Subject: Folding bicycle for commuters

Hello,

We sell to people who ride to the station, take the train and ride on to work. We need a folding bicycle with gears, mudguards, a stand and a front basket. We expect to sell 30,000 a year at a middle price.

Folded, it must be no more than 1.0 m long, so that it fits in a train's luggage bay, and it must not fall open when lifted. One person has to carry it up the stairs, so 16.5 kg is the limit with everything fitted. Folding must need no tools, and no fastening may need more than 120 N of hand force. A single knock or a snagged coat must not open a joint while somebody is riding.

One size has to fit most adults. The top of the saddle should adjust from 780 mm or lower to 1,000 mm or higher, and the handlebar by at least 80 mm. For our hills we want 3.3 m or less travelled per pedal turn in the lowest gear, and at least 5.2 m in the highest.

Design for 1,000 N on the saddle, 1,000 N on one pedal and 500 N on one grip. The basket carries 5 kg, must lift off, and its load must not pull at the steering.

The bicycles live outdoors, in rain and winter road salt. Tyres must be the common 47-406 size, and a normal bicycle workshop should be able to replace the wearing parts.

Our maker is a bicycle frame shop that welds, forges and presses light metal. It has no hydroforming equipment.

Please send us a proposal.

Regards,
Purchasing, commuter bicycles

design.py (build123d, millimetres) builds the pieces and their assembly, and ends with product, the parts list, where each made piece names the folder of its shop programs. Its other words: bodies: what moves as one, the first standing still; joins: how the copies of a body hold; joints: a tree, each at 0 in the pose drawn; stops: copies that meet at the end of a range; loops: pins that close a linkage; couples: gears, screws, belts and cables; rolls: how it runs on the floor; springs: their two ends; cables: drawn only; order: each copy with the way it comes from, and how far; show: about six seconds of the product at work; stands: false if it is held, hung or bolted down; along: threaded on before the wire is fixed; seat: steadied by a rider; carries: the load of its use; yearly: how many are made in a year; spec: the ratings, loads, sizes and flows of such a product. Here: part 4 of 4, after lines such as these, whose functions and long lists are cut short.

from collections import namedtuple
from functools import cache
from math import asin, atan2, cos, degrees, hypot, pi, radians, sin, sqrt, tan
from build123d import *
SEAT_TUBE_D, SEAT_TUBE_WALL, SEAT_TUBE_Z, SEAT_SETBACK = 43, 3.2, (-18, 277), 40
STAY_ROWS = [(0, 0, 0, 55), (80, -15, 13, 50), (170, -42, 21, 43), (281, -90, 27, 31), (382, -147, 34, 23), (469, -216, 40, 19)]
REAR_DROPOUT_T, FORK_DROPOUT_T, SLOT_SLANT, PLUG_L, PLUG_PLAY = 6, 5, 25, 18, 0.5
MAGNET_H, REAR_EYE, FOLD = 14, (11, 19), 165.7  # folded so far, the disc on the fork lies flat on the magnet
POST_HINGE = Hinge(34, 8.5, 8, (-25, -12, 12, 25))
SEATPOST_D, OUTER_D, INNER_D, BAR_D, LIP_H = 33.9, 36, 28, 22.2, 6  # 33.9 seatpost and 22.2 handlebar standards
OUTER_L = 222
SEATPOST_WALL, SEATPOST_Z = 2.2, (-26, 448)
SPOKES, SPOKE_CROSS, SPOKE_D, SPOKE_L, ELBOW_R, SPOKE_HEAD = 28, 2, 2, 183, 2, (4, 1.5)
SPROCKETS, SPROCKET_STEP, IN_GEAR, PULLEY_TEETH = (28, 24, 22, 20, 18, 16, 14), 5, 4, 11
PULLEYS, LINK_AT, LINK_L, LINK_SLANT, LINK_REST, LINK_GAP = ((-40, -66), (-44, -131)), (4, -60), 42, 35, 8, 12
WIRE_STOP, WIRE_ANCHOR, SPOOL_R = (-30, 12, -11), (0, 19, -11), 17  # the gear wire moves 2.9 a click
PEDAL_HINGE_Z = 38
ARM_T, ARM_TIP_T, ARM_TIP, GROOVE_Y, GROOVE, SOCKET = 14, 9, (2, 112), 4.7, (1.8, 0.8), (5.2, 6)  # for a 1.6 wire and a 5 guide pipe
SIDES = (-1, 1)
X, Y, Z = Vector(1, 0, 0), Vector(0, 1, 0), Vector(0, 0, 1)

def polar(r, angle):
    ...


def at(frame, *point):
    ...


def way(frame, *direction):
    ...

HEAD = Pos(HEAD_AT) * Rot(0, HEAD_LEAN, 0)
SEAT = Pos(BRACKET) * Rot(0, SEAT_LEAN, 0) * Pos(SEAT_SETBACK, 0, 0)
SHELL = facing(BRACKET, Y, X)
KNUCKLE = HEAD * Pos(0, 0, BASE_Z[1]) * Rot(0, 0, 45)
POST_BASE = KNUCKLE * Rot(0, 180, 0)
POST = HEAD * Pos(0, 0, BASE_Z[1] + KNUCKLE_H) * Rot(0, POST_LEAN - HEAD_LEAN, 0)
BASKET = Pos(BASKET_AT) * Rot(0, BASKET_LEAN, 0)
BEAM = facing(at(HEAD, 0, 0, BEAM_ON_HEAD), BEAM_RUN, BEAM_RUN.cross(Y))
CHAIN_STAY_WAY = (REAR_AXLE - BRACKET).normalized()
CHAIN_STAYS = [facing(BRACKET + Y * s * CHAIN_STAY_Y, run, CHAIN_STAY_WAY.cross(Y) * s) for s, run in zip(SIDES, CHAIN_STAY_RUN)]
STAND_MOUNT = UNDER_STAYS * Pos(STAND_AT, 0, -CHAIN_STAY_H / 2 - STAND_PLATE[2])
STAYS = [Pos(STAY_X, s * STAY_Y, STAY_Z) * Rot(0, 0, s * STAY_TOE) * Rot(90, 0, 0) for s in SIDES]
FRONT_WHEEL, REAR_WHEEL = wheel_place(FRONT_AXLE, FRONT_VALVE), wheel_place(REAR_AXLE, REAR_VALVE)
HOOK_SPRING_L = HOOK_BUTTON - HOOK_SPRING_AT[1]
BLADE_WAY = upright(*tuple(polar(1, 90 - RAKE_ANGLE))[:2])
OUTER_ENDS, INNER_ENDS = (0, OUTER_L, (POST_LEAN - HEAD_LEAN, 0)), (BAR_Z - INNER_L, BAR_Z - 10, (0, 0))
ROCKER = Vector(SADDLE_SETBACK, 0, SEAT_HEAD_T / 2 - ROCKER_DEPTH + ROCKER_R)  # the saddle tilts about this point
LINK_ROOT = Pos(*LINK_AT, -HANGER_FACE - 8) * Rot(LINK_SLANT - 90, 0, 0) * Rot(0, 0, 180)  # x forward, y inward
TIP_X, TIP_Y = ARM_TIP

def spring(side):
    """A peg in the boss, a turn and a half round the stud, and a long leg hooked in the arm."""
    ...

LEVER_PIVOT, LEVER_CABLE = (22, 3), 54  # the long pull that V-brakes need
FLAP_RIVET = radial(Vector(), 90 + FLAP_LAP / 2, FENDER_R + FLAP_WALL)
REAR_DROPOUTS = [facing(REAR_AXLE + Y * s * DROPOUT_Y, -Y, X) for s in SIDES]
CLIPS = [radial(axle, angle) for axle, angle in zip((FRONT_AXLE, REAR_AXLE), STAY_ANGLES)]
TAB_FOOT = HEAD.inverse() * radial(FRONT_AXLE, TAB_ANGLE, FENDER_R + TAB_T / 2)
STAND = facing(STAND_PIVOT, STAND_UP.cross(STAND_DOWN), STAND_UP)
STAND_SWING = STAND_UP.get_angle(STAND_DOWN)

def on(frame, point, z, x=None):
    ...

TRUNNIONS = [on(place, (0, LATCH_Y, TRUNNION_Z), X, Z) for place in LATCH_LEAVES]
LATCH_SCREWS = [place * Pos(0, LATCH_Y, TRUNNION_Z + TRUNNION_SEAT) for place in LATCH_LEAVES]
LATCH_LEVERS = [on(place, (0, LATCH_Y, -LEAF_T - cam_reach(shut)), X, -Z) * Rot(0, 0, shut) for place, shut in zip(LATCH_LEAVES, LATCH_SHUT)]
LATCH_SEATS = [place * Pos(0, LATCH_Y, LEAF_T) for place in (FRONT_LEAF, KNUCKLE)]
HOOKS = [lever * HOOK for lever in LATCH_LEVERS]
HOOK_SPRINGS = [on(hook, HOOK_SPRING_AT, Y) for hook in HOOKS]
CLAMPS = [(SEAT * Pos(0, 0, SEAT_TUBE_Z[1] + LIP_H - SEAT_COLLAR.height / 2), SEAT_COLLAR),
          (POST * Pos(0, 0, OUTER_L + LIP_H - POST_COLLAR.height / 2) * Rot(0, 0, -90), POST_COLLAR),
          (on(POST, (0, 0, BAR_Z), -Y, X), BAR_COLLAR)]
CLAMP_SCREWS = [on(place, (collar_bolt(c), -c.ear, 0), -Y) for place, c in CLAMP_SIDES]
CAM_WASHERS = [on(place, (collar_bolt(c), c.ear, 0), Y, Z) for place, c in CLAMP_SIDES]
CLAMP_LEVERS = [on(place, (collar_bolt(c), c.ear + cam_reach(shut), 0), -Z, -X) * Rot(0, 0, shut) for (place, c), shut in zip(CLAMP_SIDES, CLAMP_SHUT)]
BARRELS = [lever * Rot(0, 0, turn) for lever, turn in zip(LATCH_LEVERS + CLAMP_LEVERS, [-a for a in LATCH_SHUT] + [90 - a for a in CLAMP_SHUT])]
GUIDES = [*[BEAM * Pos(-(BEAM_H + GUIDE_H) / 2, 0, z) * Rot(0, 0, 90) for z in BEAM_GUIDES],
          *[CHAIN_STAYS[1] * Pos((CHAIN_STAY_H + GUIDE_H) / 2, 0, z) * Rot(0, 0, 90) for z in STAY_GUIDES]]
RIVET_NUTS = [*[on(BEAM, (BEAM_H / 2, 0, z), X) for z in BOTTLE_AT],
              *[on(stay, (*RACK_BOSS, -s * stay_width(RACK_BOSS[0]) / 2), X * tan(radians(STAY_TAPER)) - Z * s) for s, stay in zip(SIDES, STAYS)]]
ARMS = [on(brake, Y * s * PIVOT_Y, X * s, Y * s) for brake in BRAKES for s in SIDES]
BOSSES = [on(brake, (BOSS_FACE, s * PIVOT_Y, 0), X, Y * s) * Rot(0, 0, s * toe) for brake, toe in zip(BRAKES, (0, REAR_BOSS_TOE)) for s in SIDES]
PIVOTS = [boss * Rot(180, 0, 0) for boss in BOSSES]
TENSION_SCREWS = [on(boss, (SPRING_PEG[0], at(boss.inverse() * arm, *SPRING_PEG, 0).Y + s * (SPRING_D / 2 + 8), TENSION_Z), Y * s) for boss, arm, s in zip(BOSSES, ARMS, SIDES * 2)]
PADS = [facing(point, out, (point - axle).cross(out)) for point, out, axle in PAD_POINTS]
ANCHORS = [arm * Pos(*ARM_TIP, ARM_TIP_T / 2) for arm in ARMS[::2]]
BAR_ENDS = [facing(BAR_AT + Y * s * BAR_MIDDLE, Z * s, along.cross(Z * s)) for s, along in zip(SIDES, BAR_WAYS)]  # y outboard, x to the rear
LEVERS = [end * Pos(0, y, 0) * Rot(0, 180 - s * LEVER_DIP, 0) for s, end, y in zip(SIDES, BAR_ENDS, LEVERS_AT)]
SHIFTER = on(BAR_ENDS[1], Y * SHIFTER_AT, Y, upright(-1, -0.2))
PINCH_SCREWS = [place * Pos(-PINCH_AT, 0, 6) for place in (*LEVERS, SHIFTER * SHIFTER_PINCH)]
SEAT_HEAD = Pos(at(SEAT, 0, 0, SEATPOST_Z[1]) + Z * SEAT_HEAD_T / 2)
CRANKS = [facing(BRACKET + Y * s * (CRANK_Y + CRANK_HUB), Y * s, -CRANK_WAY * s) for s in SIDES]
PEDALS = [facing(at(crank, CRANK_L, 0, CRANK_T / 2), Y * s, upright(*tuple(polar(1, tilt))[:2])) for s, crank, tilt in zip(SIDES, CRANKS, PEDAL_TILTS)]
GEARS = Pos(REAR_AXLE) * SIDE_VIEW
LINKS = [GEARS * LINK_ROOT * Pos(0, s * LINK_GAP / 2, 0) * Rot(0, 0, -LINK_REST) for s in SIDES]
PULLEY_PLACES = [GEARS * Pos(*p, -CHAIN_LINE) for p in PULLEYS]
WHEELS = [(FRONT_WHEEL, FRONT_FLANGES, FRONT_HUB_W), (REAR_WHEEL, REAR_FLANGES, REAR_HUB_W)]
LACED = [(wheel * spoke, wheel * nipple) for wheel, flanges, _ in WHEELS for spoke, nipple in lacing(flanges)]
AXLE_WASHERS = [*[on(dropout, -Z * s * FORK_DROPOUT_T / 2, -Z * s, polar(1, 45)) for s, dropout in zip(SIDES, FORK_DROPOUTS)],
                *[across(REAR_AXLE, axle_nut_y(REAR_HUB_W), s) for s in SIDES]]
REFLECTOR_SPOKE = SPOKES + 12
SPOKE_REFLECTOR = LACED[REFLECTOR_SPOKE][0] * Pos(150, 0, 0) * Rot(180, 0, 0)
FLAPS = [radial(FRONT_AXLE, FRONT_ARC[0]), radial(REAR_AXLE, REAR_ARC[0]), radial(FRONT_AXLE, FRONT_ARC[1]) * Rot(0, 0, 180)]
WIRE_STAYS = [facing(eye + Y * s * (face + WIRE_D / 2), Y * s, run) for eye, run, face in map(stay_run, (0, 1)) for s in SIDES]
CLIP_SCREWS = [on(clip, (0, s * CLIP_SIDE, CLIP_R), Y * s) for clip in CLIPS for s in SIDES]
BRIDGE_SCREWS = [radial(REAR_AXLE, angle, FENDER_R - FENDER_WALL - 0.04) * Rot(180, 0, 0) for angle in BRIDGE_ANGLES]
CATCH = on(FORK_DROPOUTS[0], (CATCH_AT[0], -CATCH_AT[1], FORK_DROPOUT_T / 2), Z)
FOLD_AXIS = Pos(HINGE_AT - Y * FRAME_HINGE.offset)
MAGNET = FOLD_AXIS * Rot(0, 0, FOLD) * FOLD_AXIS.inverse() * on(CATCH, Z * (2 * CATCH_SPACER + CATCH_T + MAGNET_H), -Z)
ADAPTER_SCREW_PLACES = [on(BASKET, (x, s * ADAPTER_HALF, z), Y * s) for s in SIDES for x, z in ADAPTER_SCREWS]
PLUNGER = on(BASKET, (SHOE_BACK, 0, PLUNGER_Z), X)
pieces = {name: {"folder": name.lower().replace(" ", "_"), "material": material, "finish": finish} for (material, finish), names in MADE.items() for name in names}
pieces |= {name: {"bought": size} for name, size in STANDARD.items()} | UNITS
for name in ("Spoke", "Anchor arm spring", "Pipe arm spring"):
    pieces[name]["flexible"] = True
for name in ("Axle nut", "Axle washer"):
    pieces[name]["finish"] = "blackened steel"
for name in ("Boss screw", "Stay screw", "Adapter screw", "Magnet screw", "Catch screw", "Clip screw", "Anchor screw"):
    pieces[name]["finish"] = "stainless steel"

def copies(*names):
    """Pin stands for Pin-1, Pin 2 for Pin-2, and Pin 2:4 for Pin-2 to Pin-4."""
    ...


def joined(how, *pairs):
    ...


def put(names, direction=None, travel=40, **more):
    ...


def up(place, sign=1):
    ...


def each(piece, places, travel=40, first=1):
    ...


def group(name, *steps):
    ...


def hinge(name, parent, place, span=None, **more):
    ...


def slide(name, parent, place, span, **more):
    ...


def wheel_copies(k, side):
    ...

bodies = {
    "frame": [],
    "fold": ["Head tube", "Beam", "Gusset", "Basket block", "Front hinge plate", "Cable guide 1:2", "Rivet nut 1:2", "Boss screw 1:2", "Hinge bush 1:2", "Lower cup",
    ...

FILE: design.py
BRAKE_NAMES, ARM_NAMES = ("front brake", "rear brake"), ("front anchor arm", "front pipe arm", "rear anchor arm", "rear pipe arm")
ARM_PARENTS, ARM_SPRINGS = ("steer", "steer", "frame", "frame"), copies("Anchor arm spring 1", "Pipe arm spring 1", "Anchor arm spring 2", "Pipe arm spring 2")
ARM_COPIES = ("Brake arm 1", "Pipe arm 1", "Brake arm 2", "Pipe arm 2")
for k, name in enumerate(ARM_NAMES):
    anchor = [f"Anchor screw {k // 2 + 1}", f"Anchor washer {k // 2 + 1}"] * (k % 2 == 0)
    bodies[name] = [ARM_COPIES[k], *[f"{piece} {k + 1}" for piece in ("Arm bush", "Brake pad", "Pad washer", "Pad nut")], *anchor]

joins = [
    *joined("weld", ("Bracket shell", "Seat tube", "Brace", "Chain stay", "Drive chain stay"), ("Rear hinge plate", "Brace", "Left stay shell 1:2", "Right stay shell 1:2"),  # TIG
            ("Left stay shell 1", "Right stay shell 1", "Left dropout"), ("Right stay shell 2", "Left stay shell 2", "Right dropout"),
            ("Left dropout", "Right stay shell 1", "Chain stay"), ("Right dropout", "Left stay shell 2", "Drive chain stay"), ("Brace", "Right stay shell 1", "Left stay shell 2"),
            ("Seat tube", "Right stay shell 1", "Left stay shell 2", "Chain stay", "Drive chain stay"), ("Seat stay bridge", "Right stay shell 1", "Left stay shell 2"),
            ("Chain stay", "Chain stay bridge", "Stand plate"), ("Drive chain stay", "Chain stay bridge", "Stand plate", "Cable guide 3:4"),
            ("Rear brake boss 1", "Left stay shell 2", "Right stay shell 2"), ("Rear brake boss 2", "Right stay shell 1", "Left stay shell 1"),
            ("Beam", "Head tube", "Front hinge plate", "Gusset", "Cable guide 1:2", "Beam keeper"), ("Gusset", "Front hinge plate"), ("Head tube", "Basket block"),
            ("Left blade", "Steerer", "Fork dropout 1", "Front brake boss 1"), ("Right blade", "Steerer", "Fork dropout 2", "Front brake boss 2"),
            ("Outer post", "Post knuckle", "Post keeper"), ("Inner post", "Bar clamp"), ("Seatpost", "Seatpost head"),
            ("Long rib 1:2", "Basket rim", "Basket rail", "Cross rib 1:2"), ("Cross rib 1:2", "Basket rim", "Basket rail"), ("Basket rail", "Basket badge", "Basket shoe"), ("Basket rim", "Basket shoe")),
    *joined("glue", ("Handlebar", "Bar sleeve"), ("Front rim", "Rim tape 1"), ("Rear rim", "Rim tape 2")),
    # The star nut bites with barbs, grips and band are stretched on, and air pressure holds the tyres' beads under the rims' hooks
    *joined("press", ("Head tube", "Lower cup", "Upper cup"), ("Steerer", "Crown race", "Star nut"), ("Front hinge plate", "Hinge bush 1:2"),
            ("Latch lever 1", "Hook pin 1"), ("Latch lever 2", "Hook pin 2"), *[(arm, f"Arm bush {k}") for k, arm in enumerate(ARM_COPIES, 1)],
            ("Post base", "Post hinge pin"), ("Outer post", "Post band"), ("Handlebar", "Grip 1:2"),
            ("Tyre 1", "Front rim"), ("Tyre 2", "Rear rim")),
    *joined("crimp", ("Beam", "Rivet nut 1:2"), ("Left stay shell 1", "Rivet nut 3"), ("Right stay shell 2", "Rivet nut 4")),
    *joined("clamp", ("Seat tube", "Seat clamp", "Seat shim"), ("Height clamp", "Outer post"), ("Post base", "Steerer"), ("Seatpost", "Reflector band"),
            ("Handlebar", "Lever bracket 1:2", "Shifter housing", "Bell"), ("Spoke reflector", f"Spoke {REFLECTOR_SPOKE + 1}")),
]

POST_FOLD, STEER, LATCH_OPEN, BOLT_OPEN, CLAMP_OPEN = 182.5, 75, (115, 110.8), (86.5, 93.4), (195.9, 202.4, 211.4)
ARM_SWING, ARM_OPEN, SADDLE_DROP, SADDLE_TILT, BAR_DROP, HOOK_OPEN = (1.89, 1.62), 20, 134.4, 8.3, 45.2, 18.3
BRAKE_RATIO = (LEVER_CABLE - LEVER_PIVOT[0]) / (2 * TIP_Y)
LEVER_PULL, GEAR_CLICK, LINK_CLICK = [swing / BRAKE_RATIO for swing in ARM_SWING], 9.7, 8.6
GEAR_RANGE = (-IN_GEAR, len(SPROCKETS) - 1 - IN_GEAR)
FRAME_OPEN, POST_OPEN = {"frame latch": LATCH_OPEN[0], "frame bolt": BOLT_OPEN[0]}, {"post latch": LATCH_OPEN[1], "post bolt": 60}
STOWED = {"post fold": POST_FOLD - 0.2, "bar height": -37, "bar roll": 40, "crank": 270}  # the handlepost lies between the wheels
joints = [
    hinge("frame bolt", "frame", TRUNNIONS[0], [0, BOLT_OPEN[0]], after={"frame latch": LATCH_OPEN[0]}, holds_by="hand"),
    hinge("frame latch", "frame bolt", LATCH_LEVERS[0], [0, LATCH_OPEN[0]], after={"frame hook": HOOK_OPEN}, holds_by=copies("Latch lever 1", "Latch seat 1")),
    hinge("frame hook", "frame latch", HOOKS[0], [0, HOOK_OPEN]),
    # Shut, each fold is held by its latch; folded, the frame is held by the magnet and the post lies between the wheels
    hinge("fold", "frame", FOLD_AXIS, [0, FOLD], after=FRAME_OPEN | POST_OPEN | STOWED, holds_by="hand"),
    hinge("steer", "fold", HEAD, [-STEER, STEER], holds_by="hand"),  # only the cables end it
    hinge("post bolt", "steer", TRUNNIONS[1], [0, BOLT_OPEN[1]], after={"post latch": LATCH_OPEN[1]}, holds_by="hand"),
    hinge("post latch", "post bolt", LATCH_LEVERS[1], [0, LATCH_OPEN[1]], after={"post hook": HOOK_OPEN}, holds_by=copies("Latch lever 2", "Latch seat 2")),
    hinge("post hook", "post latch", HOOKS[1], [0, HOOK_OPEN]),
    hinge("post fold", "steer", on(KNUCKLE, -Y * POST_HINGE.offset, X), [0, POST_FOLD], after=POST_OPEN, holds_by="hand"),
    hinge("seat lever", "frame", CLAMP_LEVERS[0], [0, CLAMP_OPEN[0]], holds_by=copies("Clamp lever 1", "Cam washer 1")),
    hinge("height lever", "post fold", CLAMP_LEVERS[1], [0, CLAMP_OPEN[1]], holds_by=copies("Clamp lever 2", "Cam washer 2")),
    hinge("bar lever", "bar height", CLAMP_LEVERS[2], [0, CLAMP_OPEN[2]], holds_by=copies("Bar lever", "Cam washer 3")),
    # Each collar grips its post mostly through the slit tube between them. The round seatpost also turns in its tube
    slide("saddle height", "frame", SEAT, [-SADDLE_DROP, SEAT_TUBE_Z[1] + LIP_H - SEATPOST_Z[0] + 5], after={"seat lever": 90}, comes_out=True, holds_by=copies("Seat clamp", "Seatpost")),
    hinge("saddle tilt", "saddle height", on(SEAT_HEAD, ROCKER, Y), [-SADDLE_TILT, SADDLE_TILT], holds_by=copies("Seatpost head", "Lower cradle")),
    slide("bar height", "post fold", POST, [-BAR_DROP, OUTER_L + LIP_H - INNER_ENDS[0] + 5], after={"height lever": 90}, comes_out=True, holds_by=copies("Height clamp", "Inner post")),
    hinge("bar roll", "bar height", CLAMPS[2][0], [-90, 90], after={"bar lever": 90}, holds_by=copies("Bar clamp", "Bar sleeve")),  # only the cables end it
    hinge("front wheel", "steer", FRONT_WHEEL), hinge("rear wheel", "frame", REAR_WHEEL * Rot(180, 0, 0)),
    hinge("crank", "frame", SHELL * Rot(180, 0, 0), holds_by="hand"),  # by the feet
    hinge("left pedal", "crank", PEDALS[0]), hinge("right pedal", "crank", PEDALS[1]),
    *[hinge(f"{side} platform", f"{side} pedal", on(PEDALS[k - 1], Z * PEDAL_HINGE_Z, X), [0, 90], holds_by=copies(f"Pedal hub {k}", f"Pedal {k}")) for k, side in ((1, "left"), (2, "right"))],
    *[hinge(ARM_NAMES[k], ARM_PARENTS[k], ARMS[k], [-ARM_OPEN, ARM_SWING[k // 2]]) for k in range(4)],
    *[hinge(name, "bar roll", lever * Pos(*LEVER_PIVOT, 0), [0, pull], holds_by="hand") for name, lever, pull in zip(BRAKE_NAMES, LEVERS, LEVER_PULL)],
    hinge("shifter", "bar roll", SHIFTER * Rot(180, 0, 0), [GEAR_CLICK * k for k in GEAR_RANGE], holds_by=copies("Shifter housing", "Shifter barrel")),
    hinge("outer link", "frame", LINKS[0], [-LINK_CLICK * k for k in GEAR_RANGE[::-1]]), hinge("inner link", "frame", LINKS[1]), hinge("cage", "outer link", LINKS[0] * Pos(LINK_L, 0, 0)),
    hinge("guide pulley", "cage", PULLEY_PLACES[0]), hinge("tension pulley", "cage", PULLEY_PLACES[1]),
    hinge("stand", "frame", STAND, [0, STAND_SWING], after={"crank": 90}, holds_by=copies("Stand body", "Stand leg")),
    slide("release", "fold", PLUNGER, [0, 5], holds_by=copies("Basket adapter", "Release knob")),
    slide("basket", "fold", BASKET, [0, 60], after={"release": 5}, comes_out=True, holds_by="hand"),  # it sits in its slot under the plunger's pin until it is lifted
]


def housing(d, finish, *points):
    return {"d": d, "finish": finish, "through": points}


def arm_tip(k, x=0):
    """In the pipe arm's slot or the anchor arm's groove."""
    y, z = (TIP_Y, 0) if k % 2 else (TIP_Y + GROOVE_Y, (ARM_TIP_T - GROOVE[1]) / 2)
    return [ARM_NAMES[k], at(ARMS[k], TIP_X + x, y, z), way(ARMS[k | 1], -1, 0, 0)]


def lever_exit(k):
    return ["bar roll", at(LEVERS[k], LEVER_CABLE, -36, 0), way(LEVERS[k], 0, -1, 0)]


def through_guide(k, x):
    return ["fold" if k < 2 else "frame", at(GUIDES[k], x, 0, 0), up(GUIDES[k])]


BRAKE_RUNS = [
    [lever_exit(0), ["bar height", Vector(-505, -85, 885), Vector(-0.55, -0.4, -0.75)], ["fold", Vector(-590, -215, 760), Vector(-0.5, -0.25, -0.8)],
     ["fold", Vector(-680, -120, 590), Vector(-0.2, 0.7, -0.7)], ["steer", Vector(-670, 45, 533), Vector(0.7, 0.7, 0)], ["steer", Vector(-600, 72, 540), Vector(1, 0.15, 0.1)]],
    [lever_exit(1), ["bar height", Vector(-505, -65, 880), Vector(-0.4, -0.75, -0.5)], ["fold", Vector(-594, -221, 752), Vector(-0.5, -0.25, -0.8)],
     ["fold", Vector(-665, -165, 580), Vector(0, 0.4, -1)], ["fold", Vector(-600, -95, 490), Vector(1, 0.3, 0)], ["fold", Vector(-490, -74, 498), Vector(1, 0.2, 0.25)],
     through_guide(0, 3), through_guide(1, 3), ["frame", Vector(-55, -32, 431), Vector(1, -0.1, -0.2)], ["frame", Vector(73, -38, 424), Vector(1, -0.1, 0.1)],
     ["frame", Vector(168, -62, 450), Vector(1, -0.15, 0.55)]],
]
GEAR_RUN = [["bar roll", at(SHIFTER, 36, 20, 13), way(SHIFTER, 1, 0, 0)], ["bar height", Vector(-502, -55, 875), Vector(-0.4, -0.75, -0.5)],
            ["fold", Vector(-585, -212, 752), Vector(-0.5, -0.25, -0.8)], ["fold", Vector(-630, -170, 620), Vector(0.2, 0.4, -1)], ["fold", Vector(-510, -60, 526), Vector(1, 0.4, 0)],
            through_guide(0, -3), through_guide(1, -3), ["frame", Vector(-55, 26, 425), Vector(1, 0, -0.5)], ["frame", Vector(60, 30, 340), Vector(1, 0, -0.8)],
            through_guide(2, 0), through_guide(3, 0), ["frame", Vector(362, 86, 301), Vector(1, 0.3, 0.4)], ["frame", Vector(445, 84, 328), X],
            ["frame", Vector(508, 82, 255), -Z], ["frame", at(GEARS * LINK_ROOT, *WIRE_STOP), -X]]

cables = [
    *[cable for k, run in enumerate(BRAKE_RUNS) for cable in (
        housing(1.6, "steel", [BRAKE_NAMES[k], at(LEVERS[k], LEVER_CABLE, LEVER_PIVOT[1], 0), run[0][2]], *run, arm_tip(2 * k + 1, 8), arm_tip(2 * k + 1, -7), arm_tip(2 * k, -7), arm_tip(2 * k, 15)),  # inner wire
        housing(5, "black rubber", *run), housing(5, "steel", run[-1], arm_tip(2 * k + 1, 12), arm_tip(2 * k + 1, 8 - SOCKET[1])),  # housing, and the rigid guide pipe
        housing(9, "black rubber", arm_tip(2 * k + 1, -7), arm_tip(2 * k, -25)))],  # rubber boot
    housing(1.2, "steel", ["shifter", at(SHIFTER, -6, SPOOL_R, 20.5), way(SHIFTER, 1, 0, 0)], *GEAR_RUN, ["outer link", at(LINKS[0], *WIRE_ANCHOR), way(GEARS * LINK_ROOT, X)]),  # inner wire
    housing(5, "black rubber", *GEAR_RUN),
]


def stay_side(k, side, outer, inner):
    return group(f"{side} stays", put(f"{inner} {k + 1}"), put(f"{outer} {k + 1}", up(STAYS[k], 1 - 2 * k)),
                 put(f"{side} dropout", way(STAYS[k], polar(1, -STAY_ROWS[-1][2]))), put(("Chain stay", "Drive chain stay")[k], up(CHAIN_STAYS[k], -1)),
                 put(f"Rear brake boss {2 - k}", up(BOSSES[3 - k], -1)))


def lever_with_nut(k):
    name = ("Latch lever 1", "Latch lever 2", "Clamp lever 1", "Clamp lever 2", "Bar lever")[k]
    return [put(name), put(f"Barrel nut {k + 1}", up(BARRELS[k]))]


def lock_step(k):
    return put(f"Lock screw {k + 1}", up(BARRELS[k]), 10)


def latch_steps(k):
    n, out = k + 1, way(HOOKS[k], Y)
    return [put(f"Trunnion {n}", up(TRUNNIONS[k])), put(f"Latch seat {n}", up(LATCH_SEATS[k]), 10), put(f"Seat screw {2 * k + 1}:{2 * n}", up(LATCH_SEATS[k]), 12),
            group(f"latch {k}", *lever_with_nut(k), put(f"Hook spring {n}", out), put(f"Safety hook {n}", out), put(f"Hook pin {n}", up(HOOKS[k]))),
            put(f"@latch {k}", path=[way(HOOKS[k], 1, 0.06, 0) * 3, out * 40]), put(f"Latch screw {n}", up(LATCH_SCREWS[k]), 46), lock_step(k)]


def clamp_steps(k):
    return [group(f"clamp {k}", *lever_with_nut(k + 2)), put(f"Clamp screw {k + 1}", up(CLAMP_SCREWS[k]), 41), put(f"Cam washer {k + 1}", up(CAM_WASHERS[k]), 25),
            put(f"@clamp {k}", up(CAM_WASHERS[k])), lock_step(k + 2)]


def wheel_steps(k, side, *more):
    rim, hub, tape, tyre, valve, spokes, _ = wheel_copies(k, side)
    return group(f"{side} wheel", put([hub, f"{side} axle"]), put(rim, Y, 120), put(spokes, in_place="threaded"),
                 *each("Nipple", [nipple for _, nipple in LACED[k * SPOKES:(k + 1) * SPOKES]], 32, k * SPOKES + 1),
                 put(tape, in_place="wound"), put(valve, way(WHEELS[k][0], 1, 0, 0), 50), put(tyre, Y, 120), *more)  # the tyre is levered on, and the valve comes with its tube


def fender_steps(k, side, *more):
    return group(f"{side} fender", put(f"{side} fender"), put(f"Mud flap {k + 1}", up(FLAPS[k])), put(f"Flap rivet {k + 1}", up(FLAPS[k] * FLAP_RIVET)),
                 put(f"Stay clip {k + 1}", up(CLIPS[k])), put(f"Clip rivet {k + 1}", up(CLIPS[k])), *more)


def arm_steps(k):
    n, stud, out = k + 1, up(PIVOTS[k]), up(PADS[k])
    return [put(f"Brake pivot {n}", stud),
            group(f"arm {k}", put(ARM_COPIES[k]), put(f"Arm bush {n}", stud), put(ARM_SPRINGS[k].replace("-", " "), -stud),
                  put(f"Brake pad {n}", -out), put(f"Pad washer {n}", out), put(f"Pad nut {n}", out)),
            put(f"@arm {k}", stud, 30, turn={"at": ARMS[k].position, "axis": up(ARMS[k]), "angle": -ARM_OPEN}),  # swung open, its pad clears the tyre
            put(f"Pivot washer {n}", stud), put(f"Pivot screw {n}", stud), put(f"Tension screw {n}", up(TENSION_SCREWS[k]), 10)]


order = [
    put("Bracket shell"), put("Seat tube", way(SEAT, 1, 0, 0)), put("Brace", Vector(-0.4, 0, 1)),
    stay_side(0, "Left", "Left stay shell", "Right stay shell"), put("@Left stays", -Y, 100),
    stay_side(1, "Right", "Right stay shell", "Left stay shell"), put("@Right stays", Y, 100), put("Rear hinge plate", -X),
    put("Seat stay bridge", X, 300), put("Chain stay bridge", CHAIN_STAY_WAY, 350), put("Stand plate", -Z), put("Cable guide 3:4", Z, 20),
    *each("Rivet nut", RIVET_NUTS[2:], first=3),
    group("front half", put("Head tube"), put("Beam", up(BEAM)), put("Front hinge plate", X), put("Gusset", -Z), put("Basket block", -X), put("Cable guide 1:2", -Z), put("Beam keeper", Y),
          *each("Rivet nut", RIVET_NUTS[:2]), put("Hinge bush 1", -Z), put("Hinge bush 2", Z),
          put(["Lower cup", "Crown race"], up(HEAD, -1)), put(["Upper cup", "Upper race"], up(HEAD))),
    put("@front half", -X), put("Frame hinge pin", Z, 90), put("Hinge pin screw", -Y), *latch_steps(0), *each("Boss screw", RIVET_NUTS),
    group("fork", put("Steerer"), put("Left blade", -Y), put("Right blade", Y), put("Fork dropout 1:2", way(HEAD, -BLADE_WAY)), put("Front brake boss 1:2", way(HEAD, -X)),
          put("Star nut", up(HEAD))),
    put("@fork", up(HEAD, -1), 170), put("Post base", up(HEAD)), put("Top cap", up(HEAD)), put("Top screw", up(HEAD)), put("Pinch screw", way(POST_BASE, Y)),
    group("post", put("Post knuckle"), put("Outer post", up(POST)), put("Post keeper", way(HOOKS[1], Y)),
          put("Post band", in_place="opened"), put("Height clamp", up(POST))),  # the rubber band is stretched over the keeper
    put("@post", up(HEAD)), put("Post hinge pin", way(KNUCKLE, X), 55), *latch_steps(1),
    group("bar", put("Handlebar"), put("Bar sleeve", along="Handlebar-1"), put("Bar clamp", along="Handlebar-1"), put("Inner post", up(POST, -1)), *clamp_steps(2),
          put("Bell", way(BAR_ENDS[0], Y), 200), put(["Lever bracket 1", "Brake lever 1"], way(BAR_ENDS[0], Y), 150), put("Grip 1", way(BAR_ENDS[0], Y), 120),
          put(["Lever bracket 2", "Brake lever 2"], way(BAR_ENDS[1], Y), 200), put(["Shifter housing", "Shifter barrel"], way(BAR_ENDS[1], Y), 180),
          put("Grip 2", way(BAR_ENDS[1], Y), 120), *each("Control screw", PINCH_SCREWS, 15)),
    put("@bar", up(POST), 150), *clamp_steps(1),
    fender_steps(0, "Front", put("Fender nose", up(FLAPS[2])), put("Flap rivet 3", up(FLAPS[2] * FLAP_RIVET)), put("Fender tab", up(HEAD * TAB_FOOT)), put("Tab rivet", up(HEAD * TAB_FOOT))),
    put("@Front fender", up(HEAD, -1), 400), put("Crown screw", way(HEAD, -X), 50), put("Crown nut", way(HEAD, X), 20),
    fender_steps(1, "Rear"), put("@Rear fender", Vector(1, 0, -0.3), 400), *each("Bridge screw", BRIDGE_SCREWS),
    *[put(name, path=[way(place, -X) * 22, up(place) * 60]) for name, place in zip(("Front wire stay 1", "Front wire stay 2", "Rear wire stay 1", "Rear wire stay 2"), WIRE_STAYS)],
    *each("Stay washer", WIRE_STAYS), *each("Stay screw", WIRE_STAYS), *each("Clip screw", CLIP_SCREWS),
    wheel_steps(0, "Front"), put("@Front wheel", up(HEAD, -1), 400),
    wheel_steps(1, "Rear", put("Freewheel", Y, 80), put("Spoke reflector", up(SPOKE_REFLECTOR))),
    put("@Rear wheel", path=[way(REAR_DROPOUTS[0], polar(1, -90 - SLOT_SLANT)) * 20, -Z * 450]),
    *each("Tab washer", AXLE_WASHERS[:2]), *each("Axle washer", AXLE_WASHERS[2:]), *each("Axle nut", AXLE_WASHERS),
    *[step for k in range(4) for step in arm_steps(k)], *each("Anchor washer", ANCHORS, 10), *each("Anchor screw", ANCHORS, 12),
    put(["Stand body", "Stand leg"], -Y, 150), put("Stand screw", path=[up(STAND_MOUNT) * 55, -Y * 250]),
    put(["Bracket cartridge", "Spindle"], Y, 110), put("Bracket cup", -Y),
    group("crankset", put("Chainring"), put("Chain guard", Y), put("Guard screw 1:5", -Y), put("Right crank", Y), put("Chainring screw 1:5", -Y)),
    put("@crankset", Y), put("Left crank", -Y), *each("Crank bolt", CRANKS), *each("Dust cap", CRANKS),
    *[put([f"Pedal spindle {k + 1}", f"Pedal hub {k + 1}", f"Pedal {k + 1}", f"Pedal reflector {2 * k + 1}:{2 * k + 2}"], up(PEDALS[k])) for k in (0, 1)],
    put(["Derailleur", "Derailleur bolt", "Anchor link", "Derailleur link", "Derailleur cage", "Derailleur pulley 1:2"], Y, 80), put("Chain", in_place="threaded"),
    put("Seat shim", up(SEAT), 110), put("Seat clamp", up(SEAT)),
    group("seatpost", put("Seatpost"), put("Seatpost head", Z), put("Lower cradle", Z), put("Saddle", Z, 60),
          put("Upper cradle", path=[Z * 2, Y * 130]), put("Rocker washer", -Z, 10), put("Saddle screw", path=[-Z * 46, X * 100]),
          put(["Reflector band", "Rear reflector"], up(SEAT, -1), 570), put("Band screw", -Y)),
    put("@seatpost", up(SEAT), 420), *clamp_steps(0),
    *each("Catch spacer", (CATCH, MAGNET)), put("Catch disc", -Y), put("Catch screw", -Y), put("Magnet", up(MAGNET)), put("Magnet screw", up(MAGNET), 50),
    put("Basket carrier", way(HEAD, -X)), *[put(f"Carrier screw {k}", path=[way(HEAD, -X) * 14, -Y * 60]) for k in (1, 2)],
    put(["Basket adapter", "Release knob"], way(BASKET, -X), 80), *each("Adapter screw", ADAPTER_SCREW_PLACES),
    group("basket", put("Basket rail"), put("Cross rib 1:2", up(BASKET, -1), 90), put("Long rib 1:2", up(BASKET, -1), 150), put("Basket rim", up(BASKET)),
          put("Basket badge", way(BASKET, -X)), put("Basket shoe", up(BASKET, -1), 100)),
    put("@basket", up(BASKET), 160, aside={"Release knob-1": up(PLUNGER) * 5}),
]

product = {
    "name": "Folding bicycle", "yearly": 30000, "pieces": pieces, "joins": joins, "joints": joints, "cables": cables, "order": order,
    "bodies": {name: copies(*names) for name, names in bodies.items()},
    "stops": [{"joint": "fold", "at": FOLD, "between": copies("Catch disc", "Magnet")}, {"joint": "fold", "at": 0, "between": copies("Front hinge plate", "Rear hinge plate")},
              {"joint": "post fold", "at": 0, "between": copies("Post knuckle", "Post base")}],
    "couples": [{"follows": "rear wheel", "drive": "crank", "between": copies("Freewheel", "Chainring"), "belt": "Chain-1"},
                {"follows": "outer link", "drive": "shifter", "ratio": -LINK_CLICK / GEAR_CLICK, "cable": True},
                *[{"follows": name, "drive": "crank", "between": copies(f"Derailleur pulley {k}", "Chainring"), "belt": "Chain-1", "crossed": k == 1}
                  for k, name in enumerate(("guide pulley", "tension pulley"), 1)],
                *[{"follows": ARM_NAMES[2 * k], "drive": BRAKE_NAMES[k], "ratio": BRAKE_RATIO, "cable": True} for k in (0, 1)],
                *[{"follows": ARM_NAMES[k + 1], "drive": ARM_NAMES[k], "ratio": 1, "cable": True} for k in (0, 2)]],
    "loops": [{"between": ["inner link", "cage"], "at": at(LINKS[1], LINK_L, 0, 0), "axis": up(LINKS[1])}],
    "springs": [{"copy": copy, "from": [parent, at(arm, spring(s).points[0])], "to": [name, at(arm, spring(s).points[-1])]}
                for copy, parent, name, arm, s in zip(ARM_SPRINGS, ARM_PARENTS, ARM_NAMES, ARMS, SIDES * 2)]
               + [{"copy": f"Hook spring-{k}", "from": [f"{name} latch", place.position], "to": [f"{name} hook", at(place, 0, 0, HOOK_SPRING_L)]}
                  for k, name, place in zip((1, 2), ("frame", "post"), HOOK_SPRINGS)],
    "rolls": {"along": [-1, 0, 0], "wheels": [["front wheel", "Tyre-1"], ["rear wheel", "Tyre-2"]], "driven_by": "rear wheel"},
    "seat": "Saddle-1", "stands": False,  # with its stand up the rider holds it; on its stand it stands by itself
    "carries": [{"on": ["Saddle-1"], "newtons": 1000}, {"on": copies("Cross rib 1:2"), "newtons": 50}],
    "spec": {"size": [1580, 560, 1030], "grams": 14700,
             "loads": [{"on": "Pedal-2", "newtons": 1000, "way": [0, 0, -1]}, {"on": "Grip-1", "newtons": 500, "way": [0, 0, -1]}]},
    "show": [{"move": {"crank": STOWED["crank"]}, "seconds": 1.6, "steady": True},
             {"move": dict(zip(BRAKE_NAMES, LEVER_PULL)) | {"steer": 25}, "seconds": 0.5},
             {"move": {"front brake": 0, "rear brake": 0, "steer": 0, "frame hook": HOOK_OPEN, "post hook": HOOK_OPEN, "left platform": 90, "right platform": 90}, "seconds": 0.4},
             {"move": {"frame latch": LATCH_OPEN[0], "post latch": LATCH_OPEN[1], "seat lever": 90, "height lever": 90, "bar lever": 90}, "seconds": 0.5},
             {"move": FRAME_OPEN | POST_OPEN | {"frame hook": 0, "post hook": 0, "saddle height": -90, "bar height": STOWED["bar height"], "bar roll": STOWED["bar roll"]}, "seconds": 0.6},
             {"move": {"seat lever": 0, "height lever": 0, "bar lever": 0}, "seconds": 0.3},
             {"move": {"post fold": STOWED["post fold"]}, "seconds": 1.1}, {"move": STOWED | {"fold": FOLD}, "seconds": 1.6}],
}
